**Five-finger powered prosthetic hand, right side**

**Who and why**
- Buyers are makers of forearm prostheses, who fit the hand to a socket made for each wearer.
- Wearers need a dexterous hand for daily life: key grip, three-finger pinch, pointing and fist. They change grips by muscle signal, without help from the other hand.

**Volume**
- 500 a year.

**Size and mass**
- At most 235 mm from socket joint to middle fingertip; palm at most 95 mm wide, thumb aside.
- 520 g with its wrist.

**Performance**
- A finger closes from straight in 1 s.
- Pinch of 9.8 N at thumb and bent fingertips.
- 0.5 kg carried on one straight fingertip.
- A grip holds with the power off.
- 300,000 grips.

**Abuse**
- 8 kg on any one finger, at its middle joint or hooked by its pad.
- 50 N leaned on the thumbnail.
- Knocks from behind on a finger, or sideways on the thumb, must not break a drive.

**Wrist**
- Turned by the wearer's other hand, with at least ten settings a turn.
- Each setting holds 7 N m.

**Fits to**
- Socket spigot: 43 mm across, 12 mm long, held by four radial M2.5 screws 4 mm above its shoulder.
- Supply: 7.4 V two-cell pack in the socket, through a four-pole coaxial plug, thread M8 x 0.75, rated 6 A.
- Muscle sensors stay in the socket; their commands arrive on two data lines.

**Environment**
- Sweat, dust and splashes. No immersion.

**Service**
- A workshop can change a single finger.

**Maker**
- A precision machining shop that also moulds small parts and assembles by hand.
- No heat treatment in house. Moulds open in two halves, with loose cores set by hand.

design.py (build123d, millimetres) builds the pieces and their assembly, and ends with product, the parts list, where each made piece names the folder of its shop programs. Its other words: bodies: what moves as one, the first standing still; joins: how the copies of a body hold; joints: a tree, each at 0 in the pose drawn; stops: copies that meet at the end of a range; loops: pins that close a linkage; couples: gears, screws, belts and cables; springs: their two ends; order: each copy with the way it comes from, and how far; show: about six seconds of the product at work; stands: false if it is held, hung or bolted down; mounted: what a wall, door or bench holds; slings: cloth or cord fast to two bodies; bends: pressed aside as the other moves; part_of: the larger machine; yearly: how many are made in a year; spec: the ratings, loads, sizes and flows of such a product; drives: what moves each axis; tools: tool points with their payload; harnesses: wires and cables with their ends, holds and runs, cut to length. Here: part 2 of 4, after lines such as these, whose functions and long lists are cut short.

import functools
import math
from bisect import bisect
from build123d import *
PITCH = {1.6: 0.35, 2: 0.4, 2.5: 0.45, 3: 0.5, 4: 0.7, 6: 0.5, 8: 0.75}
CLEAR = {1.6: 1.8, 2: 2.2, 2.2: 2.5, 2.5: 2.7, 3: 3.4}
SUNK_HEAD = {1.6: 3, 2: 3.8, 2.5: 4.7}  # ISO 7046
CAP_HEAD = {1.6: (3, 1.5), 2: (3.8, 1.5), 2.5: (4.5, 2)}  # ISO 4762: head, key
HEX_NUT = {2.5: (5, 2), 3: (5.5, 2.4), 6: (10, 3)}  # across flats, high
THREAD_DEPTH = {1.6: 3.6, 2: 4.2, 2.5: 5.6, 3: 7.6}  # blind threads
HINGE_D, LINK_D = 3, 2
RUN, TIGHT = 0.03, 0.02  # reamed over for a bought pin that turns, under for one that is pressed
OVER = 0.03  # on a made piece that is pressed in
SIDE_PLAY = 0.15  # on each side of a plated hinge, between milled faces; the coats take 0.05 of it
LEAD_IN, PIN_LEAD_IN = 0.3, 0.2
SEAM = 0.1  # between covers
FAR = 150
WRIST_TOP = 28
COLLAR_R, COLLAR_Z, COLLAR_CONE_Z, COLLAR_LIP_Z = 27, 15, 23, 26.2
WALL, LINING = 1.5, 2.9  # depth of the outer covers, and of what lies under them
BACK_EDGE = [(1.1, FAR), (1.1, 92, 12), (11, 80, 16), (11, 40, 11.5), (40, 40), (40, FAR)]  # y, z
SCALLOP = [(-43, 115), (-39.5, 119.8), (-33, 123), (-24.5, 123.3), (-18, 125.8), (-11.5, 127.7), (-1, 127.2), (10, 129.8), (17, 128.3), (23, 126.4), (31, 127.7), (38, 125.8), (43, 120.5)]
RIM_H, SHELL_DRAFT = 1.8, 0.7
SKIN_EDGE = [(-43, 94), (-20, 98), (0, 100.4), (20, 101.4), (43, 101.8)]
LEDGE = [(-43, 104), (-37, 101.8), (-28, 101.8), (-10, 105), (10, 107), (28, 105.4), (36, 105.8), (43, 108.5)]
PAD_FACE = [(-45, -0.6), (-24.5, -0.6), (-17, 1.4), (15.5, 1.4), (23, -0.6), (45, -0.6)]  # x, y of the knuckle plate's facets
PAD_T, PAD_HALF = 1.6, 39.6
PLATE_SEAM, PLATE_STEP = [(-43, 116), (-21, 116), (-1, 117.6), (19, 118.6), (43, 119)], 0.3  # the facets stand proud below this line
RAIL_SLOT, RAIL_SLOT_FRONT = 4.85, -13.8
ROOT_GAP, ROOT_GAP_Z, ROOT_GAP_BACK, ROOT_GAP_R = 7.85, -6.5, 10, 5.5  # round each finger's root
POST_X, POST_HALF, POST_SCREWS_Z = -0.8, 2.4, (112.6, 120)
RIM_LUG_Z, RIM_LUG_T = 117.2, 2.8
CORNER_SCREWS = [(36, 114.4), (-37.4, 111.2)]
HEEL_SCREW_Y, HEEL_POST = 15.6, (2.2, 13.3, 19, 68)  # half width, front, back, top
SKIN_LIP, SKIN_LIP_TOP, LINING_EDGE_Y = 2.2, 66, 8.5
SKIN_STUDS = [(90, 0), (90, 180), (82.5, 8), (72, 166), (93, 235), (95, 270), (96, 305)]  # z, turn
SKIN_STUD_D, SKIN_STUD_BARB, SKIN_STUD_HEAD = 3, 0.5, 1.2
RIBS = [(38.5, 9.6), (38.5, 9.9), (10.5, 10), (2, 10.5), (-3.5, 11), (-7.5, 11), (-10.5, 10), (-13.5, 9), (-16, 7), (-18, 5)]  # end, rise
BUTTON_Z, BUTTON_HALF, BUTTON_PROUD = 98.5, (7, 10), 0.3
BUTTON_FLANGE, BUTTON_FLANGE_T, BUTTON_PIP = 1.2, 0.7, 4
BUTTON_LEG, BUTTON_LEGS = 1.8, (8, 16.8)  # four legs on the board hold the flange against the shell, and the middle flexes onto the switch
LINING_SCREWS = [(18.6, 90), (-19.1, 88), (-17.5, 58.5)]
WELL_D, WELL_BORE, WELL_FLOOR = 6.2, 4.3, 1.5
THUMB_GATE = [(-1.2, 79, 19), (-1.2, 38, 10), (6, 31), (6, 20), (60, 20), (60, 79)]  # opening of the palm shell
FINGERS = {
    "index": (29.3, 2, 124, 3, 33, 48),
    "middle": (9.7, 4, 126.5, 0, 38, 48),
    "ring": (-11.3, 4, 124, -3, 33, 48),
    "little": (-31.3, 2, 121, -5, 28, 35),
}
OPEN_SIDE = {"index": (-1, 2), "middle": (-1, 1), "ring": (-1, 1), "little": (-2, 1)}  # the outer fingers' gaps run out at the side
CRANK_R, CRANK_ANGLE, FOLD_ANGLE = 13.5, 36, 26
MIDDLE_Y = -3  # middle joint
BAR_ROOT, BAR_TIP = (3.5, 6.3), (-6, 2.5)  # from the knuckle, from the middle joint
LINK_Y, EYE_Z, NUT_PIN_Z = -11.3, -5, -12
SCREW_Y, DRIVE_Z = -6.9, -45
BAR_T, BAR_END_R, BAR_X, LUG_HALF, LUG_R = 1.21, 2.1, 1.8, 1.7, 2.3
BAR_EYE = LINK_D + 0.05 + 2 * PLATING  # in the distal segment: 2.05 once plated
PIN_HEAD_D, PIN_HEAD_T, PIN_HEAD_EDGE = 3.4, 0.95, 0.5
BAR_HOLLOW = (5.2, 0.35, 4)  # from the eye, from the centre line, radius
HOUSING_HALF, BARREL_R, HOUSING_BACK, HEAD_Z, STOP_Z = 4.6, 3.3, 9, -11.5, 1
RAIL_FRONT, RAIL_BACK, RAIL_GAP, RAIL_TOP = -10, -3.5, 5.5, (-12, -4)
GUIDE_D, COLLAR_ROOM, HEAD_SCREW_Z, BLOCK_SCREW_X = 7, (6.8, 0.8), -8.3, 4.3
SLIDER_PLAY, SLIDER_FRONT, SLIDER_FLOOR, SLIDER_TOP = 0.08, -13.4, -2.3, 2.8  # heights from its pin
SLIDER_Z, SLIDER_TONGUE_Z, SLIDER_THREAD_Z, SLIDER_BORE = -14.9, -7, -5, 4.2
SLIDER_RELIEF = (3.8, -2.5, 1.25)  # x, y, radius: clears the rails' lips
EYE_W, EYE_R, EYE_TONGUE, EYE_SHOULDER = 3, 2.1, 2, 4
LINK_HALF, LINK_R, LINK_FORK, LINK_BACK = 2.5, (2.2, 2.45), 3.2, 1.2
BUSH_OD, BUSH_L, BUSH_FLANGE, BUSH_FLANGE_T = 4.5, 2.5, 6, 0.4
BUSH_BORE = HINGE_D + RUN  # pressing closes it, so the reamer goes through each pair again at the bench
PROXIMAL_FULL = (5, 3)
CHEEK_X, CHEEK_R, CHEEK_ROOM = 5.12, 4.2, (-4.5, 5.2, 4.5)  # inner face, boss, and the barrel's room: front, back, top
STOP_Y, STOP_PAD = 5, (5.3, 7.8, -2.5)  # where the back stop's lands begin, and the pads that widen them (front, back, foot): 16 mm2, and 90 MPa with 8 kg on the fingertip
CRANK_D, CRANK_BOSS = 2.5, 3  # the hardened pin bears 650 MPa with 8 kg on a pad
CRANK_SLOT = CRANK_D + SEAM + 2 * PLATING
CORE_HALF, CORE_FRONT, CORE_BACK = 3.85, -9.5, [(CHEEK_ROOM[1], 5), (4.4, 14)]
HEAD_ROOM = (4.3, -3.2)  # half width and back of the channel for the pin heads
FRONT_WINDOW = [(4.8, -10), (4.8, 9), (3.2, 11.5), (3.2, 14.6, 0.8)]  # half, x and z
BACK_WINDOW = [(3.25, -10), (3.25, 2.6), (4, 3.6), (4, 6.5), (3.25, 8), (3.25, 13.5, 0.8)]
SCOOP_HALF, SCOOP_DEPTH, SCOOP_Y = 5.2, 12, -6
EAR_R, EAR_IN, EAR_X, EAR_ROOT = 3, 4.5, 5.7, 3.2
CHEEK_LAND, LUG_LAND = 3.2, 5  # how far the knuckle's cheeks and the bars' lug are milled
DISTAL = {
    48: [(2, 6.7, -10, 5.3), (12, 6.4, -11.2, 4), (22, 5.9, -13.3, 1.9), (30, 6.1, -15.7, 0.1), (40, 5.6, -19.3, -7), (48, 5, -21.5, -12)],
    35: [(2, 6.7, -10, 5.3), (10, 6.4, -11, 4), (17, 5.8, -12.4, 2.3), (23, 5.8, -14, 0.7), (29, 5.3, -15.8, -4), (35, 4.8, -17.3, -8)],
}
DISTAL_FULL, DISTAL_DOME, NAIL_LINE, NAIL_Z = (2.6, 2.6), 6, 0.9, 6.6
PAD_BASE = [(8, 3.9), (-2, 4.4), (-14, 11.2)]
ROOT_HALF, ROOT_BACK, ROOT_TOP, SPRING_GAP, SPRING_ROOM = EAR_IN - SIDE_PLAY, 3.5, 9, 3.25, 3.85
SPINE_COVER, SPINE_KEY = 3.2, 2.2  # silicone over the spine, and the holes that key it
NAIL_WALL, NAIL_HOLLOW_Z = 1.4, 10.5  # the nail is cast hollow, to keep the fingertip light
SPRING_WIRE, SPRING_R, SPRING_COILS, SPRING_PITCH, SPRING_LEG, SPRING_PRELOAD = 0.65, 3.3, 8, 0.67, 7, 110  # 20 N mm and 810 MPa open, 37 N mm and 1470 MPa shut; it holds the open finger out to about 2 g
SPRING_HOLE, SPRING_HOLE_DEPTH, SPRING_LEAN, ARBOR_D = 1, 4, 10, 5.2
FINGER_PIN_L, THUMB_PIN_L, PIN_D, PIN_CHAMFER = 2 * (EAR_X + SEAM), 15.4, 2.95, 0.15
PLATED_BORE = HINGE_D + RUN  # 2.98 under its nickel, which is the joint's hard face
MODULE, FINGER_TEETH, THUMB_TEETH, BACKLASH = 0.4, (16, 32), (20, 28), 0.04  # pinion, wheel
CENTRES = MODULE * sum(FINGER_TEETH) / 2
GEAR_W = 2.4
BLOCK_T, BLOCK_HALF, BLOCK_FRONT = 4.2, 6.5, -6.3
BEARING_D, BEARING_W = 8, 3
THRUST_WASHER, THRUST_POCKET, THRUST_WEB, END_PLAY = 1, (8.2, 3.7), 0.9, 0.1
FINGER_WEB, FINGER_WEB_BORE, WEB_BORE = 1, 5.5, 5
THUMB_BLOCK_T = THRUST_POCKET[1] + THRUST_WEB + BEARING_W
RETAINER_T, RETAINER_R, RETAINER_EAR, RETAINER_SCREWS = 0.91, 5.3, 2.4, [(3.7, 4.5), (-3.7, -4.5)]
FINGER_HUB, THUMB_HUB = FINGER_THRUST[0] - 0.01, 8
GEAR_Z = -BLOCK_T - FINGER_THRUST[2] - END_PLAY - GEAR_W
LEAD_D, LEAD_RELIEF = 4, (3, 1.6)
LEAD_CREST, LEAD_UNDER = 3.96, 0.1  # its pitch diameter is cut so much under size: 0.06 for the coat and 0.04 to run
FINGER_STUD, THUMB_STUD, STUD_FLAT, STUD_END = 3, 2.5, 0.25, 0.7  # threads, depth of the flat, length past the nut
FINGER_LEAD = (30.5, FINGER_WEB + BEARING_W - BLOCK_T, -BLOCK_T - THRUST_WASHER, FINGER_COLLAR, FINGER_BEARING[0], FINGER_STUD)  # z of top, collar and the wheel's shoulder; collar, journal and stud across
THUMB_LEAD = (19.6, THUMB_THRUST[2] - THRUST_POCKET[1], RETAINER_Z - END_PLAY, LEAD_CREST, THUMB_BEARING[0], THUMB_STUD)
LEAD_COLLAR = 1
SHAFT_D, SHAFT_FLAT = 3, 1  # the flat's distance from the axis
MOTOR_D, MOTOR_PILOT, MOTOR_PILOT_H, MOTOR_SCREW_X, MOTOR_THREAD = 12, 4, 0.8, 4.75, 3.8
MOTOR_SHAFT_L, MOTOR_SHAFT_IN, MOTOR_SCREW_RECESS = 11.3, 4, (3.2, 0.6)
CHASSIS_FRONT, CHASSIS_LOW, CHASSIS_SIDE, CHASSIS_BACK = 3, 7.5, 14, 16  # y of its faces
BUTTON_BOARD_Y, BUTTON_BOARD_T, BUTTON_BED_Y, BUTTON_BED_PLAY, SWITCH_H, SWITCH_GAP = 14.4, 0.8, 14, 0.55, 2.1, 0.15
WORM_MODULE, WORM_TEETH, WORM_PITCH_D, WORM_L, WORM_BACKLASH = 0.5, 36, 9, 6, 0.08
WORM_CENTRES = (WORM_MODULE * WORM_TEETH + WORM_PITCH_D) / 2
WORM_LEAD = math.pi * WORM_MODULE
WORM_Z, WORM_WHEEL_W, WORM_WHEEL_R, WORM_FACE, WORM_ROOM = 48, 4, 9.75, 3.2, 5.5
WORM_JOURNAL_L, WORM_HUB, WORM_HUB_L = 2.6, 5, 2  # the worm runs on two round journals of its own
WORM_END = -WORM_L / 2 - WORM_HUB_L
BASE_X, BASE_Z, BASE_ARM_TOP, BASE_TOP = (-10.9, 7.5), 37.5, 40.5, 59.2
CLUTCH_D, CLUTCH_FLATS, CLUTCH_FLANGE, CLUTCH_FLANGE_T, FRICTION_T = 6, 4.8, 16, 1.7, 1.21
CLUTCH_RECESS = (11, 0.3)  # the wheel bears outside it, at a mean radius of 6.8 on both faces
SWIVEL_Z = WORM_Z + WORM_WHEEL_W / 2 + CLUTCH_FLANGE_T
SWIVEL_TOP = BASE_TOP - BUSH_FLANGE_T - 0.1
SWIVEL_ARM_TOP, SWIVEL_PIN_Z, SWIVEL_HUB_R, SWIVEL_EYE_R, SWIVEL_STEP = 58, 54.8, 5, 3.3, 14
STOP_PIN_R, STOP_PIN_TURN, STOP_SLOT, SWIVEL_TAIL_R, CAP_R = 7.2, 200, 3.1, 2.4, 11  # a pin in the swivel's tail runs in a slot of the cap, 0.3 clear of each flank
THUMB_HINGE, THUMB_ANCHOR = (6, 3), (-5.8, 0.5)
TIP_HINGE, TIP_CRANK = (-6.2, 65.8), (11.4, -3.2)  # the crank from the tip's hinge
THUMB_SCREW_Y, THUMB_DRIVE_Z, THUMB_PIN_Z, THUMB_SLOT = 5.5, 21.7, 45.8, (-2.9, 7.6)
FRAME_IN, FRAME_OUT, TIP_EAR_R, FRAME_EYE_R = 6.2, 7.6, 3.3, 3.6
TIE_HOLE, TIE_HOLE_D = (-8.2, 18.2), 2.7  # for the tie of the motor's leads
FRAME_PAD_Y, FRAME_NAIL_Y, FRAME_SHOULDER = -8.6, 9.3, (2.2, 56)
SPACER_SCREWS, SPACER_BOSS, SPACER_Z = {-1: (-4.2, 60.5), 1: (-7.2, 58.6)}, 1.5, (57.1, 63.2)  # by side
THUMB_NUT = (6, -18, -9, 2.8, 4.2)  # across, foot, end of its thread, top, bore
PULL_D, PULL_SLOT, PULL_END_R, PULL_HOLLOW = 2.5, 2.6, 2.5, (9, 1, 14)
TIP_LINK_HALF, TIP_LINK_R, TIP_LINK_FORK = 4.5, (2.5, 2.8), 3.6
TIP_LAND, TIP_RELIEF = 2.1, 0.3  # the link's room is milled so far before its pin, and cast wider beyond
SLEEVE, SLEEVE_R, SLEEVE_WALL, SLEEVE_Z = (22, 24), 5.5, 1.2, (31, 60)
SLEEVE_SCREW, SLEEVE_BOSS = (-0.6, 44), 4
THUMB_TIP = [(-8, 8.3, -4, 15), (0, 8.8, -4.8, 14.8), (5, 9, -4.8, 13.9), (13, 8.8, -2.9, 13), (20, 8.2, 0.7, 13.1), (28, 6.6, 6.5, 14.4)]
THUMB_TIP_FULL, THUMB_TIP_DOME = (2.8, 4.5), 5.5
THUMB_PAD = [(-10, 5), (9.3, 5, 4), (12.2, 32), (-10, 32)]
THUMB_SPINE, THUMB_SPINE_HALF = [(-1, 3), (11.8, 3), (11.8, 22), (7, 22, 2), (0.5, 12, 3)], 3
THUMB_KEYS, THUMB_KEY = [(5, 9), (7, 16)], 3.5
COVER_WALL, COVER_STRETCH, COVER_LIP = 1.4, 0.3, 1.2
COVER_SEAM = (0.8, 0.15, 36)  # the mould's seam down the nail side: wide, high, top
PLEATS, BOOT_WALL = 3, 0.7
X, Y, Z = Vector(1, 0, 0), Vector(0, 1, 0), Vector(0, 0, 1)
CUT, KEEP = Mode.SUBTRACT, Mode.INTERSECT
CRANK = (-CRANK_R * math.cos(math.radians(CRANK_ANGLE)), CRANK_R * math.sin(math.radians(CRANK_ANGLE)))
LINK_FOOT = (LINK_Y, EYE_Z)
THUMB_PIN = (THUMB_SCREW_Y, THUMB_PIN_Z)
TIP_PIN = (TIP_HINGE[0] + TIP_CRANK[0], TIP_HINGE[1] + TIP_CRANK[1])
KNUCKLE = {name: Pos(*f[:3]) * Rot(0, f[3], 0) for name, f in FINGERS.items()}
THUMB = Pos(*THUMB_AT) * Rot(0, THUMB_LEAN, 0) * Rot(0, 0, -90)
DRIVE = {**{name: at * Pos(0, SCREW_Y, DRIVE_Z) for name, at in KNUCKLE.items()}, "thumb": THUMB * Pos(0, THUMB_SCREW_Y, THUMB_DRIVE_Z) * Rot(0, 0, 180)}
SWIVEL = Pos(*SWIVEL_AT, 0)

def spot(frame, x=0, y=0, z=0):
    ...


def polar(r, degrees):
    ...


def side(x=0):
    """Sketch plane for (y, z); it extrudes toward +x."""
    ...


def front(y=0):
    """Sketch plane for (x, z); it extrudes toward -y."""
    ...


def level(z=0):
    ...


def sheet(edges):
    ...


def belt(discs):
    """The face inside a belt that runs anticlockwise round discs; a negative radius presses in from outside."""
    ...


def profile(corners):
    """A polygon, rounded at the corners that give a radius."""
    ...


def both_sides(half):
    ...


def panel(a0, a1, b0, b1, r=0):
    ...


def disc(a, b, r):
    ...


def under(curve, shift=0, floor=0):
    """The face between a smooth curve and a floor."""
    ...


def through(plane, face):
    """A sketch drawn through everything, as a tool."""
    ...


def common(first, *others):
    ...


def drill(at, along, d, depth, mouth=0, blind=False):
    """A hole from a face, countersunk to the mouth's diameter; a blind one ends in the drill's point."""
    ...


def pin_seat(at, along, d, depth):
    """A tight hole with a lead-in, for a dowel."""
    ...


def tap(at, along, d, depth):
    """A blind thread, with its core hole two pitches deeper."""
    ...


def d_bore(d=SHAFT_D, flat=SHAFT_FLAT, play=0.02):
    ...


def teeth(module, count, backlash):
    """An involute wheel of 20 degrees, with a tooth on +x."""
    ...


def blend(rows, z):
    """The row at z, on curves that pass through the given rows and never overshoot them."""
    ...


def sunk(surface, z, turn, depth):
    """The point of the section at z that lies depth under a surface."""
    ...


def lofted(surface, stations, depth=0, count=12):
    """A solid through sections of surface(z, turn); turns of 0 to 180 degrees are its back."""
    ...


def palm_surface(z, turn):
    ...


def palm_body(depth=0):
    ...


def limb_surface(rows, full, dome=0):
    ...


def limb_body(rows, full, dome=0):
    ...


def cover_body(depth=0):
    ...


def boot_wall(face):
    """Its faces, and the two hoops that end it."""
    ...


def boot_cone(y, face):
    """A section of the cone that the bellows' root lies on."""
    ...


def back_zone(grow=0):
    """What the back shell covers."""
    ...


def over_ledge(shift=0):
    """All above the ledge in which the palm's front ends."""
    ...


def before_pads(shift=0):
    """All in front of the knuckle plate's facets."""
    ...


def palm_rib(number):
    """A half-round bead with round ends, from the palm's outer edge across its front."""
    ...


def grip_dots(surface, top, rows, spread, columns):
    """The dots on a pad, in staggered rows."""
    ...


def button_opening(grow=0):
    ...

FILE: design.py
def make_button():
    switch = BUTTON_BOARD_Y + BUTTON_BOARD_T + SWITCH_H + SWITCH_GAP
    with BuildPart() as button:
        extrude(front() * button_opening(BUTTON_FLANGE), -FAR)
        add(palm_body(WALL), mode=KEEP)
        add(common(Solid.extrude(front() * button_opening(), Y * FAR), palm_body(-BUTTON_PROUD)))
        add(palm_body(WALL + BUTTON_FLANGE_T), mode=CUT)
        extrude(front(switch) * disc(0, BUTTON_Z, BUTTON_PIP / 2), -2 * WALL)
        for place in GridLocations(*BUTTON_LEGS, 2, 2).local_locations:
            add(common(Solid.extrude(front(BUTTON_BOARD_Y + BUTTON_BOARD_T) * place * disc(0, BUTTON_Z, BUTTON_LEG / 2), Y * FAR), palm_body(WALL + BUTTON_FLANGE_T / 2)))
    return button.part


def skin_stud_seats():
    """On the skin's inside, looking inward."""
    return [Plane(sunk(palm_surface, *at, WALL), z_dir=sunk(palm_surface, *at, WALL) - palm_surface(*at)) for at in SKIN_STUDS]


def skin_stud():
    r, neck = SKIN_STUD_D / 2, LINING - WALL + 2 * SEAM
    section = [(0, -WALL / 3), (r, -WALL / 3), (r, neck), (r + SKIN_STUD_BARB, neck), (r - SKIN_STUD_BARB, neck + SKIN_STUD_HEAD), (0, neck + SKIN_STUD_HEAD)]
    return Solid.revolve(Plane.XZ * profile(section), 360, Axis.Z)


def palm_skin_moulding(flash=0):
    """The mould leaves a little flash at the lip and round the boot."""
    notch, top = HEEL_POST[0] + 0.5, SKIN_LIP_TOP
    lined = through(side(), profile([(-FAR, 0), (LINING_EDGE_Y, 0), (LINING_EDGE_Y, top + 2), (FAR, top + 2), (FAR, FAR), (-FAR, FAR)]))
    with BuildPart() as skin:
        add(palm_body())
        extrude(front() * under(SKIN_EDGE, 0, WRIST_TOP), FAR, both=True, mode=KEEP)
        add(palm_body(LINING), mode=CUT)
        add(common(palm_body(WALL), lined), mode=CUT)
        add(back_zone(-SKIN_LIP - 2 * flash), mode=CUT)
        add(back_zone().split(level(top + flash)), mode=CUT)
        add(back_zone().split(level(top + 1), Keep.BOTTOM).cut(palm_body(WALL)), mode=CUT)  # leaves a lip that tucks under the back shell
        extrude(front() * panel(-notch, notch, BACK_EDGE[3][1], top), -FAR, mode=CUT)
        add(Solid.make_loft([boot_cone(y, 1 - 2 * flash / BOOT_WALL) for y in (LINING_EDGE_Y, -COLLAR_R)]), mode=CUT)
        add([palm_rib(number) for number in range(len(RIBS))])
        add([seat * skin_stud() for seat in skin_stud_seats()])
    return skin.part


def make_palm_skin():
    return palm_skin_moulding()


def make_palm_shell():
    """The stiff lining under the skin"""
    with BuildPart() as wells:
        with BuildSketch(front(CHASSIS_FRONT)):
            with Locations(*LINING_SCREWS):
                Circle(WELL_D / 2)
        extrude(amount=FAR)
        add(palm_body(WALL + BUTTON_FLANGE_T), mode=KEEP)
    with BuildPart() as shell:
        add(palm_body(WALL))
        extrude(front(LINING_EDGE_Y - SEAM) * under(SKIN_EDGE, -SEAM, WRIST_TOP + 2 * SEAM), FAR, mode=KEEP)
        add(palm_body(LINING), mode=CUT)
        add(back_zone(2 * SEAM), mode=CUT)
        extrude(front() * profile(THUMB_GATE), FAR, both=True, mode=CUT)
        add(wells.part)
        for x, z in LINING_SCREWS:
            drill((x, CHASSIS_FRONT, z), -Y, CLEAR[2] + 2 * SEAM, WELL_FLOOR)
            drill((x, CHASSIS_FRONT - WELL_FLOOR, z), -Y, WELL_BORE, FAR)
        for seat in skin_stud_seats():
            drill(seat.origin - seat.z_dir * WALL / 2, seat.z_dir, SKIN_STUD_D + SEAM, LINING)
    return shell.part


def rail_slot(at):
    return at * Solid.extrude(level(DRIVE_Z) * panel(-RAIL_SLOT, RAIL_SLOT, RAIL_SLOT_FRONT, FAR, 0.8), Z * -2 * DRIVE_Z)


def knuckle_plate_casting():
    with BuildPart() as recess:
        add(over_ledge())
        add(common(before_pads(FAR), through(level(), panel(-PAD_HALF, PAD_HALF, -FAR, FAR))).cut(before_pads()), mode=CUT)
        add(common(through(front(), under(PLATE_SEAM)), through(level(), panel(-PAD_HALF, PAD_HALF, -FAR, FAR))).cut(before_pads(-PLATE_STEP)), mode=CUT)
    with BuildPart() as plate:
        add(palm_body())
        add(before_pads(PAD_T), mode=KEEP)
        extrude(front() * under(SCALLOP, -RIM_H - SEAM), FAR, both=True, mode=KEEP)
        extrude(front() * under(SKIN_EDGE), FAR, both=True, mode=CUT)
        add(recess.part, mode=CUT)
        add(common(palm_body(WALL), through(front(), under(LEDGE, -PAD_T))), mode=CUT)
        for name, at in KNUCKLE.items():
            left, right = OPEN_SIDE[name]
            add(rail_slot(at), mode=CUT)
            extrude(at * (front() * panel(left * ROOT_GAP, right * ROOT_GAP, ROOT_GAP_Z, FAR, 0.8)), FAR, both=True, mode=CUT)
    return plate.part


PLATE_HOLES = [*[(Vector(POST_X, PAD_FACE[2][1], z), 2, step) for z, step in zip(POST_SCREWS_Z, (PLATE_STEP, 0))], *[(Vector(x, PAD_FACE[0][1], z), 1.6, PLATE_STEP) for x, z in CORNER_SCREWS]]


def make_knuckle_plate():
    with BuildPart() as plate:
        add(knuckle_plate_casting())
        for at, d, step in PLATE_HOLES:
            drill(at - Y * step, Y, CLEAR[d], PAD_T + step, SUNK_HEAD[d] + 2 * step)
    return plate.part


def knuckle_rim_casting():
    below = through(front(), under(SCALLOP, -RIM_H))
    with BuildPart() as rim:
        add(palm_body())
        extrude(front() * under(SCALLOP), FAR, both=True, mode=KEEP)
        add(over_ledge(SEAM), mode=KEEP)
        add(before_pads(), mode=CUT)
        add(common(palm_body(WALL).fuse(back_zone(SEAM)), below), mode=CUT)
        for at in KNUCKLE.values():
            extrude(at * (level(-RIM_H) * panel(-ROOT_GAP, ROOT_GAP, -FAR, ROOT_GAP_BACK, ROOT_GAP_R)), CRANK_R, mode=CUT)
        extrude(front(CHASSIS_FRONT) * panel(POST_X - POST_HALF, POST_X + POST_HALF, RIM_LUG_Z, SCALLOP[6][1] - RIM_H / 2), -RIM_LUG_T)
    return rim.part


def make_knuckle_rim():
    with BuildPart() as rim:
        add(knuckle_rim_casting())
        drill((POST_X, CHASSIS_FRONT, POST_SCREWS_Z[1]), Y, CLEAR[2], RIM_LUG_T)
    return rim.part


# ---- Finger segments
def proximal_rows(length):
    """z, half width, front, back"""
    return [(-5, 7.5, -14.4, 9.4), (3, 7.5, -14.6, 9), (9, 7, -14.5, 7.8), (length / 2 + 2, 6.1, -12.8, 6), (length - 7, 6.7, -11.6, 4.9), (length - 4.8, 6.5, -11.2, 4.3), (length - EAR_ROOT, 5.9, -10.7, 3.4)]


def fold_slot():
    """The arc in which the drive pin lies: a knock folds the finger without loading the screw."""
    with BuildSketch() as slot:
        SlotArc(Edge.make_circle(CRANK_R, start_angle=180 - CRANK_ANGLE - FOLD_ANGLE, end_angle=180 - CRANK_ANGLE), CRANK_SLOT)
    return slot.sketch.face()


def proximal_core(length, stock=0):
    """The room for barrel and bars; its back wall bears the spring's leg."""
    leg = MIDDLE_Y + SPRING_R + SPRING_WIRE / 2
    with BuildPart() as core:
        extrude(side() * profile([(CORE_FRONT, -FAR), (CORE_BACK[0][0], -FAR), *CORE_BACK, (leg, length - SPRING_LEG - 1), (leg, length - EAR_ROOT), (CORE_FRONT, length - EAR_ROOT)]), CORE_HALF, both=True)
        extrude(side() * panel(CORE_FRONT, HEAD_ROOM[1], -FAR, length - EAR_ROOT), HEAD_ROOM[0], both=True)
        for y0, y1, half in ((CHEEK_ROOM[0], -CHEEK_LAND, CHEEK_X), (-CHEEK_LAND, CHEEK_LAND, CHEEK_X - stock), (CHEEK_LAND, CHEEK_ROOM[1], CHEEK_X)):
            extrude(side() * panel(y0, y1, -FAR, CHEEK_ROOM[2]), half, both=True)
    return core.part


def proximal_casting(length, stock=0):
    """stock: what is cast on the side faces of both hinges, to be milled off."""
    top = length - EAR_ROOT
    window = [(x - stock, z) for x, z in FRONT_WINDOW[:2]] + FRONT_WINDOW[1:] if stock else FRONT_WINDOW
    flank = [(0, 0, CHEEK_R), (STOP_Y, STOP_Z, 0), (CRANK_R, STOP_Z, 0), (CRANK_R, length, 0), (SCOOP_Y + 2, length, 0), (-CRANK_R - 2, length - SCOOP_DEPTH - 4, 0), (*CRANK, CRANK_BOSS), (-8, -2.4, -4)]
    with BuildPart() as ears:
        extrude(side() * belt([(MIDDLE_Y, length, EAR_R), (MIDDLE_Y - EAR_R + 0.2, top - 2, 0), (MIDDLE_Y + EAR_R + 0.5, top - 2, 0)]), EAR_X + stock, both=True)
        extrude(front() * profile(both_sides([(EAR_X, 0), (EAR_X, top), (FAR, top), (FAR, FAR)])), FAR, both=True, mode=KEEP)
        extrude(side() * panel(-FAR, FAR, 0, FAR), EAR_IN - stock, both=True, mode=CUT)
    with BuildPart() as segment:
        add(limb_body(proximal_rows(length), PROXIMAL_FULL))
        extrude(side() * belt(flank), FAR, both=True, mode=KEEP)
        add(ears.part)
        add(proximal_core(length, stock), mode=CUT)
        extrude(front(CHEEK_ROOM[0]) * profile(both_sides(window)), FAR, mode=CUT)
        extrude(front(MIDDLE_Y + EAR_R) * profile(both_sides(BACK_WINDOW)), -FAR, mode=CUT)
        with BuildSketch(front(SCOOP_Y - SEAM)):
            with Locations((0, top)):
                Ellipse(SCOOP_HALF, SCOOP_DEPTH - EAR_ROOT)
        extrude(amount=FAR, mode=CUT)
    return segment.part


def make_proximal(length):
    with BuildPart() as segment:
        add(proximal_casting(length))
        drill((-CRANK_R, 0, 0), X, HINGE_D - TIGHT, 2 * CRANK_R)
        drill((-CRANK_R, MIDDLE_Y, length), X, PLATED_BORE, 2 * CRANK_R)
        extrude(side() * fold_slot(), CRANK_R, both=True, mode=CUT)
    return segment.part


def make_long_proximal():
    return make_proximal(FINGERS["middle"][4])


def make_medium_proximal():
    return make_proximal(FINGERS["index"][4])


def make_short_proximal():
    return make_proximal(FINGERS["little"][4])


@functools.cache
def distal_body(length):
    return common(limb_body(DISTAL[length], DISTAL_FULL, DISTAL_DOME), through(side(), profile([*PAD_BASE, (-FAR, PAD_BASE[-1][1]), (-FAR, FAR), (PAD_BASE[0][0], FAR)])))


def nail_edge(length):
    return [Vector(sum(blend(DISTAL[length], z)[1:]) / 2 + NAIL_LINE, z) for z in (NAIL_Z + (length + 1 - NAIL_Z) * k / 6 for k in range(7))]


def nail_zone(length):
    """Where the distal segment's metal shows."""
    line = nail_edge(length)
    corners = [line[-1], Vector(FAR, line[-1].Y), Vector(FAR, NAIL_Z), line[0]]
    hollow = lofted(limb_surface(DISTAL[length], DISTAL_FULL), [NAIL_HOLLOW_Z + (length - DISTAL_DOME - NAIL_HOLLOW_Z) * k / 10 for k in range(11)], NAIL_WALL)
    pockets = hollow.cut(through(level(), panel(-LUG_HALF, LUG_HALF, -FAR, FAR))).solids()
    return through(side(), sheet([Edge.make_spline(line), *(Edge.make_line(p, q) for p, q in zip(corners, corners[1:]))])).cut(*pockets)


def distal_root():
    return belt([(0, 0, EAR_R), (ROOT_BACK, SPRING_ROOM, 0), (ROOT_BACK - 1, ROOT_TOP, 0), (-EAR_R, ROOT_TOP, 0)])


def spine_keys(length):
    return [(blend(DISTAL[length], z)[1] + SPINE_COVER + SPINE_KEY + 0.3, z) for z in (0.33 * length, 0.5 * length)]


def distal_bone(length, stock=0):
    """Root, ears, the bars' lug and the spine that the pad is keyed on."""
    pad_side = lambda z: blend(DISTAL[length], z)[1] + SPINE_COVER
    nail_side = lambda z: blend(DISTAL[length], z)[2] - WALL
    heights = [length - DISTAL_DOME - 1, 0.6 * length, 0.35 * length]
    with BuildPart() as bone:
        spine = [(*BAR_TIP, LUG_R), (-1, SPRING_ROOM + 1, 0), (2, SPRING_ROOM + 1, 0), *[(nail_side(z), z, 0) for z in reversed(heights)], *[(pad_side(z), z, 0) for z in heights]]
        extrude(side() * belt(spine), LUG_HALF, both=True)
        extrude(side() * distal_root(), ROOT_HALF, both=True)
        if stock:
            for land in (disc(*BAR_TIP, LUG_R), panel(BAR_TIP[0], 0, BAR_TIP[1], BAR_TIP[1] + LUG_R)):
                extrude(side() * land, LUG_HALF + stock, both=True)
            extrude((side() * distal_root()).split(level(SPRING_ROOM), Keep.BOTTOM), ROOT_HALF + stock, both=True)
        else:
            for at in spine_keys(length):
                drill((-ROOT_HALF, *at), X, SPINE_KEY, 2 * ROOT_HALF)
        extrude(side() * panel(-SPRING_ROOM, FAR, -FAR, SPRING_ROOM), SPRING_GAP - stock, both=True, mode=CUT)
    return bone.part


def distal_casting(length, stock=0):
    """stock: what is cast on the side faces of ears and lug, to be milled off."""
    with BuildPart() as segment:
        add(distal_body(length))
        add(nail_zone(length), mode=KEEP)
        add(distal_bone(length, stock))
    return segment.part


SPRING_WOUND = 360 * SPRING_COILS + SPRING_LEAN
SPRING_END = SPRING_WOUND / 360 * SPRING_PITCH / 2
SPRING_LEANING = Rot(SPRING_LEAN, 0, 0)
SPRING_SEAT, SPRING_WAY = spot(SPRING_LEANING, SPRING_END, SPRING_R + (SPRING_WIRE - SPRING_HOLE) / 2, SPRING_R), spot(SPRING_LEANING, z=1)


def make_distal(length):
    with BuildPart() as segment:
        add(distal_casting(length))
        drill((-ROOT_HALF, 0, 0), X, PLATED_BORE, 2 * ROOT_HALF)
        drill((-LUG_HALF, *BAR_TIP), X, BAR_EYE, 2 * LUG_HALF)
        drill(SPRING_SEAT, SPRING_WAY, SPRING_HOLE, SPRING_HOLE_DEPTH, blind=True)
    return segment.part


def pad_dots(length):
    return grip_dots(limb_surface(DISTAL[length], DISTAL_FULL, DISTAL_DOME), length - 3.5, 5, 26, 3)


def make_pad(length):
    with BuildPart() as pad:
        add(distal_body(length))
        add(nail_zone(length), mode=CUT)
        add(distal_bone(length), mode=CUT)
        add(pad_dots(length))
    return pad.part


def make_long_distal():
    return make_distal(FINGERS["middle"][5])


def make_short_distal():
    return make_distal(FINGERS["little"][5])


def make_long_pad():
    return make_pad(FINGERS["middle"][5])


def make_short_pad():
    return make_pad(FINGERS["little"][5])


# ---- Outside of the thumb
@functools.cache
def thumb_tip_body():
    return limb_body(THUMB_TIP, THUMB_TIP_FULL, THUMB_TIP_DOME)


def thumb_pad_zone():
    with BuildPart() as spine:
        with BuildSketch(side()):
            add(profile(THUMB_SPINE))
            with Locations(*THUMB_KEYS):
                Circle(THUMB_KEY / 2, mode=CUT)
        extrude(amount=THUMB_SPINE_HALF, both=True)
    return through(side(), profile(THUMB_PAD)).cut(spine.part)


def tip_link_room(stock=0):
    (y, z), reach, half = TIP_CRANK, TIP_LINK_R[1] + 0.5, TIP_LINK_HALF + SIDE_PLAY
    with BuildPart() as room:
        for back, wide in ((FAR, half - stock), (y - TIP_LAND, half + TIP_RELIEF)):
            extrude(side() * profile([(y - reach, z + reach), (y - reach - 2.5, z - 3 * reach), (back, z - 3 * reach), (back, z + reach)]), wide, both=True)
    return room.part


def thumb_tip_casting(stock=0):
    """stock: what is cast on the side faces of both hinges, to be milled off."""
    y, z = TIP_CRANK
    with BuildPart() as tip:
        add(thumb_tip_body())
        extrude(side() * belt([(0, 0, TIP_EAR_R), (5, -4.4, -2), (y, z, TIP_EAR_R), (2 * y, 2 * y, 0), (2 * y, FAR, 0), (-y, FAR, 0), (-y, y, 0)]), FAR, both=True, mode=KEEP)
        add(thumb_pad_zone(), mode=CUT)
        add(tip_link_room(stock), mode=CUT)
        for way in (-1, 1):  # flats for the frame's ears and for the screw heads
            extrude(side(way * (FRAME_IN - SIDE_PLAY + stock)) * belt([(0, 0, TIP_EAR_R + 0.5), (-y, 2, 0), (-y, -y, 0), (y, -y, 0)]), way * FRAME_IN, mode=CUT)
            extrude(side(way * (FRAME_OUT + stock)) * disc(y, z, TIP_EAR_R + 0.5), way * FRAME_IN, mode=CUT)
    return tip.part


def make_thumb_tip():
    with BuildPart() as tip:
        add(thumb_tip_casting())
        for at in ((0, 0), TIP_CRANK):
            drill((-FRAME_OUT, *at), X, PLATED_BORE, 2 * FRAME_OUT)
    return tip.part


def thumb_dots():
    return grip_dots(limb_surface(THUMB_TIP, THUMB_TIP_FULL, THUMB_TIP_DOME), THUMB_TIP[-1][0] - 4, 5, 21, 6)


def make_thumb_pad():
    with BuildPart() as pad:
        add(thumb_tip_body())
        add(thumb_pad_zone(), mode=KEEP)
        add(thumb_dots())
    return pad.part


def sleeve_section(inset=0):
    return panel(-SLEEVE[0] / 2 + inset, SLEEVE[0] / 2 - inset, -SLEEVE[1] / 2 + inset, SLEEVE[1] / 2 - inset, SLEEVE_R - inset)


def make_thumb_sleeve():
    with BuildPart() as sleeve:
        with BuildSketch(level(SLEEVE_Z[0])):
            add(sleeve_section())
            add(sleeve_section(SLEEVE_WALL), mode=CUT)
        extrude(amount=SLEEVE_Z[1] - SLEEVE_Z[0])
        for way in (-1, 1):
            drill((way * SLEEVE[0] / 2, *SLEEVE_SCREW), -X * way, CLEAR[2], SLEEVE_WALL, SUNK_HEAD[2])
    return sleeve.part


def cover_grip():
    """The cover is stretched over the sleeve."""
    return THUMB * Solid.extrude(level(SLEEVE_Z[0] - 5) * sleeve_section(COVER_STRETCH), Z * FAR)

def cover_seam():
    wide, high, top = COVER_SEAM
    return common(cover_body(-high), THUMB * Solid.extrude(level(top) * panel(-wide / 2, wide / 2, 0, FAR), Z * -FAR))


def make_thumb_cover():
    with BuildPart() as cover:
        add(cover_body())
        add(cover_seam())
        add(cover_body(COVER_WALL), mode=CUT)
        add(cover_grip(), mode=CUT)
    return cover.part


def boot_faces():
    """Outside, inside and the two edges."""
    (outside, outer_ends), (inside, inner_ends) = boot_wall(1), boot_wall(-1)
    return outside, inside, [face for ends in zip(outer_ends, inner_ends) for face in Shell.make_loft(ends).faces()]


def make_thumb_boot():
    with BuildPart() as boot:
        add(Solid(Shell([face for faces in boot_faces() for face in faces])))
    return boot.part


# ---- Screw drive, shared by the fingers and the thumb
def drive_block_holes(at, thick, bore):
    """Bearing seat, motor pilot and screw holes of a drive block."""
    drill(spot(at, 0, 0, -thick), Z, BEARING_D, BEARING_W, BEARING_D + 2 * LEAD_IN)
    drill(spot(at, 0, 0, -thick), Z, bore, thick)
    drill(spot(at, 0, CENTRES, -thick), Z, MOTOR_PILOT + RUN, thick)
    for x in (-MOTOR_SCREW_X, MOTOR_SCREW_X):
        drill(spot(at, x, CENTRES, -thick), Z, CLEAR[1.6], thick)


HOUSING_SCREWS = [(0, HEAD_SCREW_Z), (BLOCK_SCREW_X, DRIVE_Z - BLOCK_T / 2)]
MOTOR_Y, WEB_Z = SCREW_Y + CENTRES, DRIVE_Z + FINGER_LEAD[1]
STOP_SCREW = (0, -BARREL_R, NUT_PIN_Z + SLIDER_TOP + SEAM + CAP_HEAD[2][0] / 2)  # the open finger's slider homes on its head


def make_knuckle_housing():
    foot = DRIVE_Z - BLOCK_T
    flank = [(RAIL_FRONT, DRIVE_Z, 0), (RAIL_BACK, DRIVE_Z, 0), (RAIL_BACK, HEAD_Z, 0), (HOUSING_BACK, HEAD_Z, 0), (HOUSING_BACK, STOP_Z, 0), (STOP_Y, STOP_Z + 1.2, -1.2),
             (0, 0, BARREL_R), (-BARREL_R - 2, RAIL_TOP[1] + 1, -2), (RAIL_FRONT, RAIL_TOP[0], 0)]
    with BuildPart() as housing:
        extrude(side() * panel(SCREW_Y + BLOCK_FRONT, HOUSING_BACK, foot, DRIVE_Z), BLOCK_HALF, both=True)
        extrude(side() * belt(flank), HOUSING_HALF, both=True)
        extrude(side() * panel(*STOP_PAD, STOP_Z), BLOCK_HALF, both=True)
        extrude(side() * belt([(*BAR_ROOT, LUG_R), (-1, 2, 0), (HOUSING_BACK, 0, 0), (HOUSING_BACK, STOP_Z, 0), (HOUSING_BACK - 1, STOP_Z + 2, -2)]), LUG_HALF, both=True)
        extrude(front(-BARREL_R) * panel(-RAIL_GAP / 2, RAIL_GAP / 2, DRIVE_Z, 0), FAR, mode=CUT)
        drill((0, SCREW_Y, WEB_Z), Z, COLLAR_ROOM[0], -DRIVE_Z)
        drill((0, SCREW_Y, WEB_Z + COLLAR_ROOM[1]), Z, GUIDE_D, -DRIVE_Z)  # the rails guide the slider
        drive_block_holes(Pos(0, SCREW_Y, DRIVE_Z), BLOCK_T, FINGER_WEB_BORE)
        for way in (-1, 1):
            drill((way * HOUSING_HALF, 0, 0), -X * way, BUSH_OD, HOUSING_HALF, BUSH_OD + 2 * LEAD_IN)
        drill((-LUG_HALF, *BAR_ROOT), X, LINK_D + RUN, 2 * LUG_HALF)
        tap(STOP_SCREW, Y, 2, THREAD_DEPTH[2] + PITCH[2])
        slot = (MOTOR_PILOT + RUN) / 2  # the motor slides in from the back
        extrude(level(foot) * panel(-slot, slot, MOTOR_Y, FAR), BLOCK_T, mode=CUT)
        for x, z in HOUSING_SCREWS:
            tap((x, HOUSING_BACK, z), -Y, 2, THREAD_DEPTH[2])
    return housing.part


def stud_flat(stud):
    return stud / 2 - STUD_FLAT


def lead_screw_section(top, collar, shoulder, collar_d, journal_d, stud_d):
    stud, journal, root, crest = stud_d / 2, (journal_d - 0.01) / 2, LEAD_RELIEF[0] / 2, LEAD_CREST / 2
    end, relief = GEAR_Z - HEX_NUT[stud_d][1] - STUD_END, collar + LEAD_COLLAR
    return [(0, end), (stud - LEAD_IN, end), (stud, end + LEAD_IN), (stud, shoulder), (journal, shoulder), (journal, collar), (collar_d / 2, collar),
            (collar_d / 2, relief), (root, relief), (root, relief + LEAD_RELIEF[1]), (crest, relief + LEAD_RELIEF[1]), (crest, top - 0.4), (crest - 0.4, top), (0, top)]


def make_lead_screw(*sizes):
    shoulder, stud = sizes[2], sizes[-1]
    with BuildPart() as screw:
        with BuildSketch(Plane.XZ):
            Polygon(*lead_screw_section(*sizes), align=None)
        revolve(axis=Axis.Z)
        extrude(level(shoulder) * panel(-stud, stud, stud_flat(stud), stud), GEAR_Z, mode=CUT)
    return screw.part


def make_finger_lead_screw():
    return make_lead_screw(*FINGER_LEAD)


def make_thumb_lead_screw():
    return make_lead_screw(*THUMB_LEAD)


def make_gear(count, bore, flat, hub=0, length=GEAR_W):
    with BuildPart() as gear:
        extrude(teeth(MODULE, count, BACKLASH), GEAR_W)
        if hub:
            extrude(disc(0, 0, hub / 2), length)
        extrude(d_bore(bore, flat), length, mode=CUT)
    return gear.part


def make_pinion():
    return make_gear(FINGER_TEETH[0], SHAFT_D, SHAFT_FLAT)


def make_thumb_pinion():
    return make_gear(THUMB_TEETH[0], SHAFT_D, SHAFT_FLAT)


SPUR_WHEEL = (FINGER_TEETH[1], FINGER_STUD, stud_flat(FINGER_STUD), FINGER_HUB, FINGER_LEAD[2] - GEAR_Z)
THUMB_WHEEL = (THUMB_TEETH[1], THUMB_STUD, stud_flat(THUMB_STUD), THUMB_HUB, THUMB_LEAD[2] - GEAR_Z)


def make_spur_wheel():
    return make_gear(*SPUR_WHEEL)


def make_thumb_wheel():
    return make_gear(*THUMB_WHEEL)


def retainer_outline():
    (ax, ay), (bx, by) = RETAINER_SCREWS
    return belt([(ax, ay, RETAINER_EAR), (0, 0, RETAINER_R), (bx, by, RETAINER_EAR), (0, 0, RETAINER_R)])


def make_bearing_retainer():
    """Holds the thumb's radial bearing in, and is the greased thrust face for the wheel's hub."""
    with BuildPart() as retainer:
        extrude(retainer_outline(), RETAINER_T)
        Hole(WEB_BORE / 2)
        for x, y in RETAINER_SCREWS:
            drill((x, y, 0), Z, CLEAR[1.6], RETAINER_T, SUNK_HEAD[1.6])
    return retainer.part


def bush_section():
    r, bore = (BUSH_OD + OVER) / 2, BUSH_BORE / 2
    return [(bore, -BUSH_L), (r - PIN_CHAMFER, -BUSH_L), (r, LEAD_IN - BUSH_L), (r, 0), (BUSH_FLANGE / 2, 0), (BUSH_FLANGE / 2, BUSH_FLANGE_T), (bore, BUSH_FLANGE_T)]


def make_flanged_bush():
    with BuildPart() as bush:
        with BuildSketch(Plane.XZ):
            Polygon(*bush_section(), align=None)
        revolve(axis=Axis.Z)
    return bush.part


# ---- Finger linkage
def make_slider_nut():
    """Built about the screw's axis, with its pin at z = 0. The guide is four times as long as the pin stands off that axis."""
    half, reach, (x, y, relief) = (RAIL_GAP - SEAM) / 2, SLIDER_FRONT - SCREW_Y, SLIDER_RELIEF
    with BuildPart() as nut:
        extrude(level(SLIDER_Z) * disc(0, 0, (GUIDE_D - SLIDER_PLAY) / 2), SLIDER_TOP - SLIDER_Z)
        extrude(level(SLIDER_TONGUE_Z) * panel(-half, half, reach, 0), SLIDER_TOP - SLIDER_TONGUE_Z)
        with BuildSketch(level(SLIDER_TONGUE_Z)):
            with Locations((x, y), (-x, y)):
                Circle(relief)
        extrude(amount=FAR, mode=CUT)
        extrude(side() * panel(reach, 0, SLIDER_FLOOR, FAR), (EYE_W + SEAM) / 2, both=True, mode=CUT)
        Hole(LEAD_D / 2)
        drill((0, 0, SLIDER_TOP), -Z, SLIDER_BORE, SLIDER_TOP - SLIDER_THREAD_Z, blind=True)
        pin_seat((half, LINK_Y - SCREW_Y, 0), -X, LINK_D, 2 * half)
    return nut.part


def make_nut_eye():
    """Its square foot stands on the slider, so that one pin holds it fast."""
    with BuildPart() as eye:
        extrude(side() * belt([(-EYE_R, SLIDER_FLOOR, 0), (EYE_R, SLIDER_FLOOR, 0), (0, EYE_Z - NUT_PIN_Z, EYE_R)]), EYE_TONGUE / 2, both=True)
        extrude(side() * panel(-EYE_R, EYE_R, SLIDER_FLOOR, EYE_SHOULDER), EYE_W / 2, both=True)
        for z in (0, EYE_Z - NUT_PIN_Z):
            drill((-EYE_W, 0, z), X, LINK_D + RUN, 2 * EYE_W)
    return eye.part


LINK_L = math.dist(LINK_FOOT, CRANK)


def make_drive_link():
    with BuildPart() as link:
        extrude(side() * belt([(0, 0, LINK_R[0]), (LINK_BACK + 8, LINK_L * 0.55, -8), (0, LINK_L, LINK_R[1])]), LINK_HALF, both=True)
        extrude(side() * panel(-FAR, FAR, -FAR, LINK_FORK), (EYE_TONGUE + SEAM) / 2, both=True, mode=CUT)
        for z, d in ((0, LINK_D), (LINK_L, CRANK_D)):
            pin_seat((LINK_HALF, 0, z), -X, d, 2 * LINK_HALF)
    return link.part


def bar_tip(length):
    return MIDDLE_Y + BAR_TIP[0], length + BAR_TIP[1]


def bar_outline(centres, end_r=BAR_END_R, hollow=BAR_HOLLOW):
    """Hollowed on opposite sides behind its eyes, to pass the knuckle's barrel and the middle joint."""
    along, across, r = hollow
    return belt([(0, 0, end_r), (centres - along, -across - r, -r), (centres, 0, end_r), (along, across + r, -r)])


def make_bar(centres, pin=LINK_D, *shape):
    with BuildPart() as bar:
        extrude(bar_outline(centres, *shape), BAR_T)
        for x in (0, centres):
            pin_seat((x, 0, BAR_T), -Z, pin, BAR_T)
    return bar.part


BAR_L = {name: math.dist(BAR_ROOT, bar_tip(f[4])) for name, f in FINGERS.items()}
PULL_L, TIP_LINK_L = math.dist(THUMB_ANCHOR, THUMB_PIN), math.dist(THUMB_PIN, TIP_PIN)


def make_long_bar():
    return make_bar(BAR_L["middle"])


def make_medium_bar():
    return make_bar(BAR_L["index"])


def make_short_bar():
    return make_bar(BAR_L["little"])


def make_pin_head():
    """Pressed on each end of the pin that joins the bars to the distal segment."""
    with BuildPart() as head:
        extrude(disc(0, 0, PIN_HEAD_D / 2), PIN_HEAD_T)
        fillet(head.edges().sort_by(Axis.Z)[-1], PIN_HEAD_EDGE)
        pin_seat((0, 0, 0), Z, LINK_D, PIN_HEAD_T)
    return head.part


def make_hinge_pin(length, thread):
    with BuildPart() as pin:
        Cylinder(PIN_D / 2, length)
        chamfer(pin.edges().filter_by(GeomType.CIRCLE), PIN_CHAMFER)
        for way in (-1, 1):
            tap(Z * way * length / 2, -Z * way, thread, THREAD_DEPTH[thread])
    return pin.part


def make_finger_pin():
    return make_hinge_pin(FINGER_PIN_L, 1.6)


def make_thumb_pin():
    return make_hinge_pin(THUMB_PIN_L, 1.6)


def make_spring_arbor():
    """Keeps the return spring's coils centred on the pin"""
    with BuildPart() as arbor:
        Cylinder(ARBOR_D / 2, 2 * (SPRING_GAP - SEAM))
        Hole((HINGE_D + SEAM) / 2)
    return arbor.part


def make_return_spring():
    """Wound about x; both legs leave at the back, one into each segment."""
    start = Plane((-SPRING_END, 0, 0), x_dir=Y, z_dir=X)
    with BuildPart() as spring:
        sweep(disc(-SPRING_END, SPRING_R, SPRING_WIRE / 2), start * Edge.make_helix(SPRING_PITCH, 2 * SPRING_END, SPRING_R), is_frenet=True)
        for end in spring.faces().filter_by(GeomType.PLANE):
            extrude(end, SPRING_LEG)
    return spring.part


# ---- Thumb mechanism
def make_thumb_frame():
    block_z, nail, pad = THUMB_DRIVE_Z - THUMB_BLOCK_T, THUMB_SCREW_Y - BLOCK_FRONT, THUMB_SCREW_Y - CENTRES + BLOCK_FRONT
    flank = [(*THUMB_HINGE, FRAME_EYE_R), (nail, block_z, 0), (nail, THUMB_DRIVE_Z, 0), (FRAME_NAIL_Y + 8, SLEEVE_Z[0] - 1, -8), (FRAME_NAIL_Y, FRAME_SHOULDER[1], 0),
             (FRAME_SHOULDER[0], FRAME_SHOULDER[1] + 2, -2), (*TIP_HINGE, TIP_EAR_R), (FRAME_PAD_Y - 8, SLEEVE_Z[0] - 1, -8), (pad, THUMB_DRIVE_Z, 0), (pad, block_z, 0), (-1, block_z - 3, -3)]
    with BuildPart() as frame:
        extrude(side() * belt(flank), FRAME_OUT, both=True)
        extrude(side() * disc(*SLEEVE_SCREW, SLEEVE_BOSS / 2), SLEEVE[0] / 2 - SLEEVE_WALL - SEAM, both=True)
        for low, high in ((-FAR, block_z), (THUMB_DRIVE_Z, FAR)):
            extrude(side() * panel(-FAR, FAR, low, high), FRAME_IN, both=True, mode=CUT)
        extrude(side() * belt([(THUMB_SCREW_Y, THUMB_PIN_Z + z, PULL_SLOT / 2) for z in THUMB_SLOT]), FRAME_OUT, both=True, mode=CUT)
        drive_block_holes(THUMB.inverse() * DRIVE["thumb"], THUMB_BLOCK_T, WEB_BORE)
        for x in (-MOTOR_SCREW_X, MOTOR_SCREW_X):
            drill((x, THUMB_SCREW_Y - CENTRES, block_z), Z, *MOTOR_SCREW_RECESS)
        drill((0, THUMB_SCREW_Y, THUMB_DRIVE_Z), -Z, *THRUST_POCKET)
        for x, y in RETAINER_SCREWS:
            tap((x, THUMB_SCREW_Y + y, block_z), Z, 1.6, THREAD_DEPTH[1.6] + PITCH[1.6])
        for at, d in ((THUMB_HINGE, HINGE_D - TIGHT), (TIP_HINGE, HINGE_D), (SLEEVE_SCREW, 2), (TIE_HOLE, TIE_HOLE_D)):
            drill((-SLEEVE[0] / 2, *at), X, d, SLEEVE[0])
        for way, at in SPACER_SCREWS.items():
            drill((way * FRAME_OUT, *at), -X * way, CLEAR[1.6], FRAME_OUT - FRAME_IN, SUNK_HEAD[1.6])
    return frame.part


def make_cheek_spacer():
    """Ties the free ends of the frame's cheeks, and shuts the gap under the tip's hinge."""
    (y, z), (low, high), pad = SPACER_SCREWS[-1], SPACER_Z, TIP_HINGE[0] - TIP_EAR_R - 1
    with BuildPart() as spacer:
        with BuildSketch(side()):
            add(belt([(pad, low, 0), (y + SPACER_BOSS, low, 0), (y, z, SPACER_BOSS), (pad, high, 0)]))
            add(disc(*TIP_HINGE, TIP_EAR_R + 2 * SEAM), mode=CUT)
        extrude(amount=FRAME_IN, both=True)
        for way, at in SPACER_SCREWS.items():
            tap((way * FRAME_IN, *at), -X * way, 1.6, THREAD_DEPTH[1.6])
    return spacer.part


def make_thumb_nut():
    d, foot, thread_end, top, bore = THUMB_NUT
    with BuildPart() as nut:
        extrude(level(foot) * disc(0, 0, d / 2), top - foot)
        chamfer(nut.edges().filter_by(GeomType.CIRCLE), PIN_CHAMFER)
        Hole(LEAD_D / 2)
        drill((0, 0, top), -Z, bore, top - thread_end, blind=True)
        drill((-d, 0, 0), X, PULL_D + RUN, 2 * d)
    return nut.part


def make_pull_link():
    return make_bar(PULL_L, PULL_D, PULL_END_R, PULL_HOLLOW)


def make_tip_link():
    with BuildPart() as link:
        extrude(side() * belt([(0, 0, TIP_LINK_R[0]), (0, TIP_LINK_L, TIP_LINK_R[1]), (-LINK_BACK - 6, TIP_LINK_L * 0.6, -6)]), TIP_LINK_HALF, both=True)
        extrude(side() * panel(-FAR, FAR, -FAR, TIP_LINK_FORK), THUMB_NUT[0] / 2 + SEAM, both=True, mode=CUT)
        drill((-TIP_LINK_HALF, 0, 0), X, PULL_D + RUN, 2 * TIP_LINK_HALF)
        drill((-TIP_LINK_HALF, 0, TIP_LINK_L), X, HINGE_D, 2 * TIP_LINK_HALF)
    return link.part


SWIVEL_EYE, SWIVEL_ANCHOR = (spot(SWIVEL.inverse() * THUMB, 0, *at) for at in (THUMB_HINGE, THUMB_ANCHOR))
STOP_PIN = polar(STOP_PIN_R, STOP_PIN_TURN)


def make_thumb_swivel():
    y, arm, reach = SWIVEL_EYE.Y, FRAME_IN - SEAM / 2, SWIVEL_EYE.X + 2 * SWIVEL_EYE_R
    plan = [(0, 0, SWIVEL_HUB_R), (*STOP_PIN, SWIVEL_TAIL_R), (1, -SWIVEL_HUB_R - 3, -3), (SWIVEL_ANCHOR.X - 3, y - FRAME_OUT, 0), (SWIVEL_STEP, y - FRAME_OUT, 0), (SWIVEL_STEP + 2.2, y - arm - 2, -2), (reach, y - arm, 0),
            (reach, y + arm, 0), (SWIVEL_STEP + 2.2, y + arm + 2, -2), (SWIVEL_STEP, y + FRAME_OUT, 0), (SWIVEL_HUB_R, y + FRAME_OUT + 3, -3)]
    flank = [(-FAR, SWIVEL_Z, 0), (SWIVEL_STEP, SWIVEL_Z - 4, -4), (SWIVEL_EYE.X, SWIVEL_EYE.Z, SWIVEL_EYE_R), (SWIVEL_STEP - 1, SWIVEL_ARM_TOP - 3, 3), (-FAR, SWIVEL_ARM_TOP, 0)]
    with BuildPart() as swivel:
        extrude(belt(plan), FAR)
        extrude(front() * belt(flank), FAR, both=True, mode=KEEP)
        drill((0, 0, SWIVEL_Z), Z, CLUTCH_D, SWIVEL_TOP - SWIVEL_Z, CLUTCH_D + 2 * LEAD_IN)
        for at, d in ((SWIVEL_EYE, HINGE_D + RUN), (SWIVEL_ANCHOR, PULL_D + RUN)):
            drill(at - Y * SWIVEL_STEP, Y, d, 2 * SWIVEL_STEP)
        pin_seat((0, SWIVEL_HUB_R, SWIVEL_PIN_Z), -Y, LINK_D, SWIVEL_STEP)
        pin_seat((*STOP_PIN, SWIVEL_ARM_TOP), -Z, PULL_D, SWIVEL_ARM_TOP - SWIVEL_Z)
    return swivel.part


WORM_WHEEL_Z = WORM_Z - WORM_WHEEL_W / 2
FRICTION_Z = WORM_WHEEL_Z - FRICTION_T
SHAFT_FOOT = BASE_ARM_TOP + BUSH_FLANGE_T + SEAM / 2


def swivel_shaft_section():
    journal, seat, flange, bottom, top = (HINGE_D - 0.01) / 2, (CLUTCH_D - 0.03) / 2, SWIVEL_Z - CLUTCH_FLANGE_T, BASE_Z + LEAD_IN, BASE_TOP + BUSH_L
    return [(0, bottom), (journal - LEAD_IN, bottom), (journal, bottom + LEAD_IN), (journal, SHAFT_FOOT), (CLUTCH_D / 2 - LEAD_IN, SHAFT_FOOT), (CLUTCH_D / 2, SHAFT_FOOT + LEAD_IN),
            (CLUTCH_D / 2, WORM_WHEEL_Z), (seat, WORM_WHEEL_Z + SEAM), (seat, flange), (CLUTCH_FLANGE / 2, flange), (CLUTCH_FLANGE / 2, SWIVEL_Z), (seat, SWIVEL_Z),
            (seat, SWIVEL_TOP - LEAD_IN), (seat - LEAD_IN, SWIVEL_TOP), (journal, SWIVEL_TOP), (journal, top - LEAD_IN), (journal - LEAD_IN, top), (0, top)]


def make_swivel_shaft():
    with BuildPart() as shaft:
        with BuildSketch(Plane.XZ):
            Polygon(*swivel_shaft_section(), align=None)
        revolve(axis=Axis.Z)
        for way in (-1, 1):  # flats for the friction disc
            extrude(front(way * CLUTCH_FLATS / 2) * panel(-CLUTCH_D, CLUTCH_D, 0, WORM_WHEEL_Z + CLUTCH_RECESS[1]), -way * CLUTCH_D, mode=CUT)
        drill((0, -CLUTCH_D, SWIVEL_PIN_Z), Y, LINK_D + RUN, 2 * CLUTCH_D)
    return shaft.part


WORM_ROOT = WORM_PITCH_D / 2 - 1.25 * WORM_MODULE
WORM_TIP = WORM_PITCH_D / 2 + WORM_MODULE
WORM_PILOT = SHAFT_D / 2 + SHAFT_FLAT
WORM_PILOT_AT = (0, SHAFT_FLAT - WORM_PILOT / 2, WORM_END)
WHEEL_STEP = (WORM_WHEEL_W - WORM_FACE) / 2
WHEEL_RIM = [(CLUTCH_FLANGE / 2, 0), (CLUTCH_FLANGE / 2 + WHEEL_STEP, WHEEL_STEP), (WORM_WHEEL_R, WHEEL_STEP)]
THROAT_R = WORM_PITCH_D / 2 - WORM_MODULE
THROAT_HALF = math.sqrt(THROAT_R**2 - (WORM_CENTRES - WORM_WHEEL_R) ** 2)


def wheel_gap(off):
    """Section of a tooth gap, off the wheel's middle plane: it moves outward round the worm, and leans with its lead."""
    pitch, worm, angle = WORM_MODULE * WORM_TEETH / 2, WORM_PITCH_D / 2, math.radians(20)
    shift, root = worm - math.sqrt(worm**2 - off**2), WORM_CENTRES - math.sqrt((worm + 1.25 * WORM_MODULE) ** 2 - off**2)
    involute = lambda r: math.tan(a := math.acos(min(pitch * math.cos(angle) / r, 1))) - a
    half = lambda r: (WORM_LEAD / 2 + WORM_BACKLASH - 2 * shift * math.tan(angle)) / (2 * pitch) - involute(pitch) + involute(r)
    middle, top = (math.pi + math.asin(off / worm)) / WORM_TEETH, root + 2.5 * WORM_MODULE
    left, right = ([polar(r, math.degrees(middle + way * half(r))) for r in (root, (root + top) / 2, top)] for way in (1, -1))
    return level(WORM_WHEEL_W / 2 + off) * Wire([Edge.make_three_point_arc(*right), Edge.make_line(right[2], left[2]), Edge.make_three_point_arc(*left[::-1]), Edge.make_line(left[0], right[0])])


def make_worm_wheel():
    """Throated, so that it meets the worm along a line: with one tooth bearing, 270 MPa while homing, 420 at the rated torque and 490 at stall"""
    low, middle, high = (WORM_WHEEL_W / 2 + way * THROAT_HALF for way in (-1, 0, 1))
    gap = Solid.make_loft([wheel_gap(k * (WORM_FACE + SEAM) / 4) for k in range(-2, 3)])
    with BuildPart() as wheel:
        with BuildSketch(Plane.XZ):
            with BuildLine():
                Polyline((WORM_WHEEL_R, high), *[(r, WORM_WHEEL_W - z) for r, z in reversed(WHEEL_RIM)], (0, WORM_WHEEL_W), (0, 0), *WHEEL_RIM, (WORM_WHEEL_R, low))
                ThreePointArc((WORM_WHEEL_R, low), (WORM_CENTRES - THROAT_R, middle), (WORM_WHEEL_R, high))
            make_face()
        revolve(axis=Axis.Z)
        with PolarLocations(0, WORM_TEETH):
            add(gap, mode=CUT)
        drill((0, 0, 0), Z, *CLUTCH_RECESS)
        drill((0, 0, WORM_WHEEL_W), -Z, *CLUTCH_RECESS)
        drill((0, 0, WORM_WHEEL_W - CLUTCH_RECESS[1]), -Z, CLUTCH_D + RUN, WORM_WHEEL_W, CLUTCH_D + 2 * LEAD_IN)
    return wheel.part


def worm_gap(r):
    return WORM_LEAD / 2 + (2 * r - WORM_PITCH_D) * math.tan(math.radians(20))


def worm_section():
    hub, journal, end = (WORM_HUB - 0.01) / 2, (HINGE_D - 0.01) / 2, WORM_L / 2
    return [(0, WORM_END), (hub - PIN_CHAMFER, WORM_END), (hub, WORM_END + PIN_CHAMFER), (hub, -end), (WORM_TIP, -end), (WORM_TIP, end), (journal, end),
            (journal, end + WORM_JOURNAL_L - PIN_CHAMFER), (journal - PIN_CHAMFER, end + WORM_JOURNAL_L), (0, end + WORM_JOURNAL_L)]
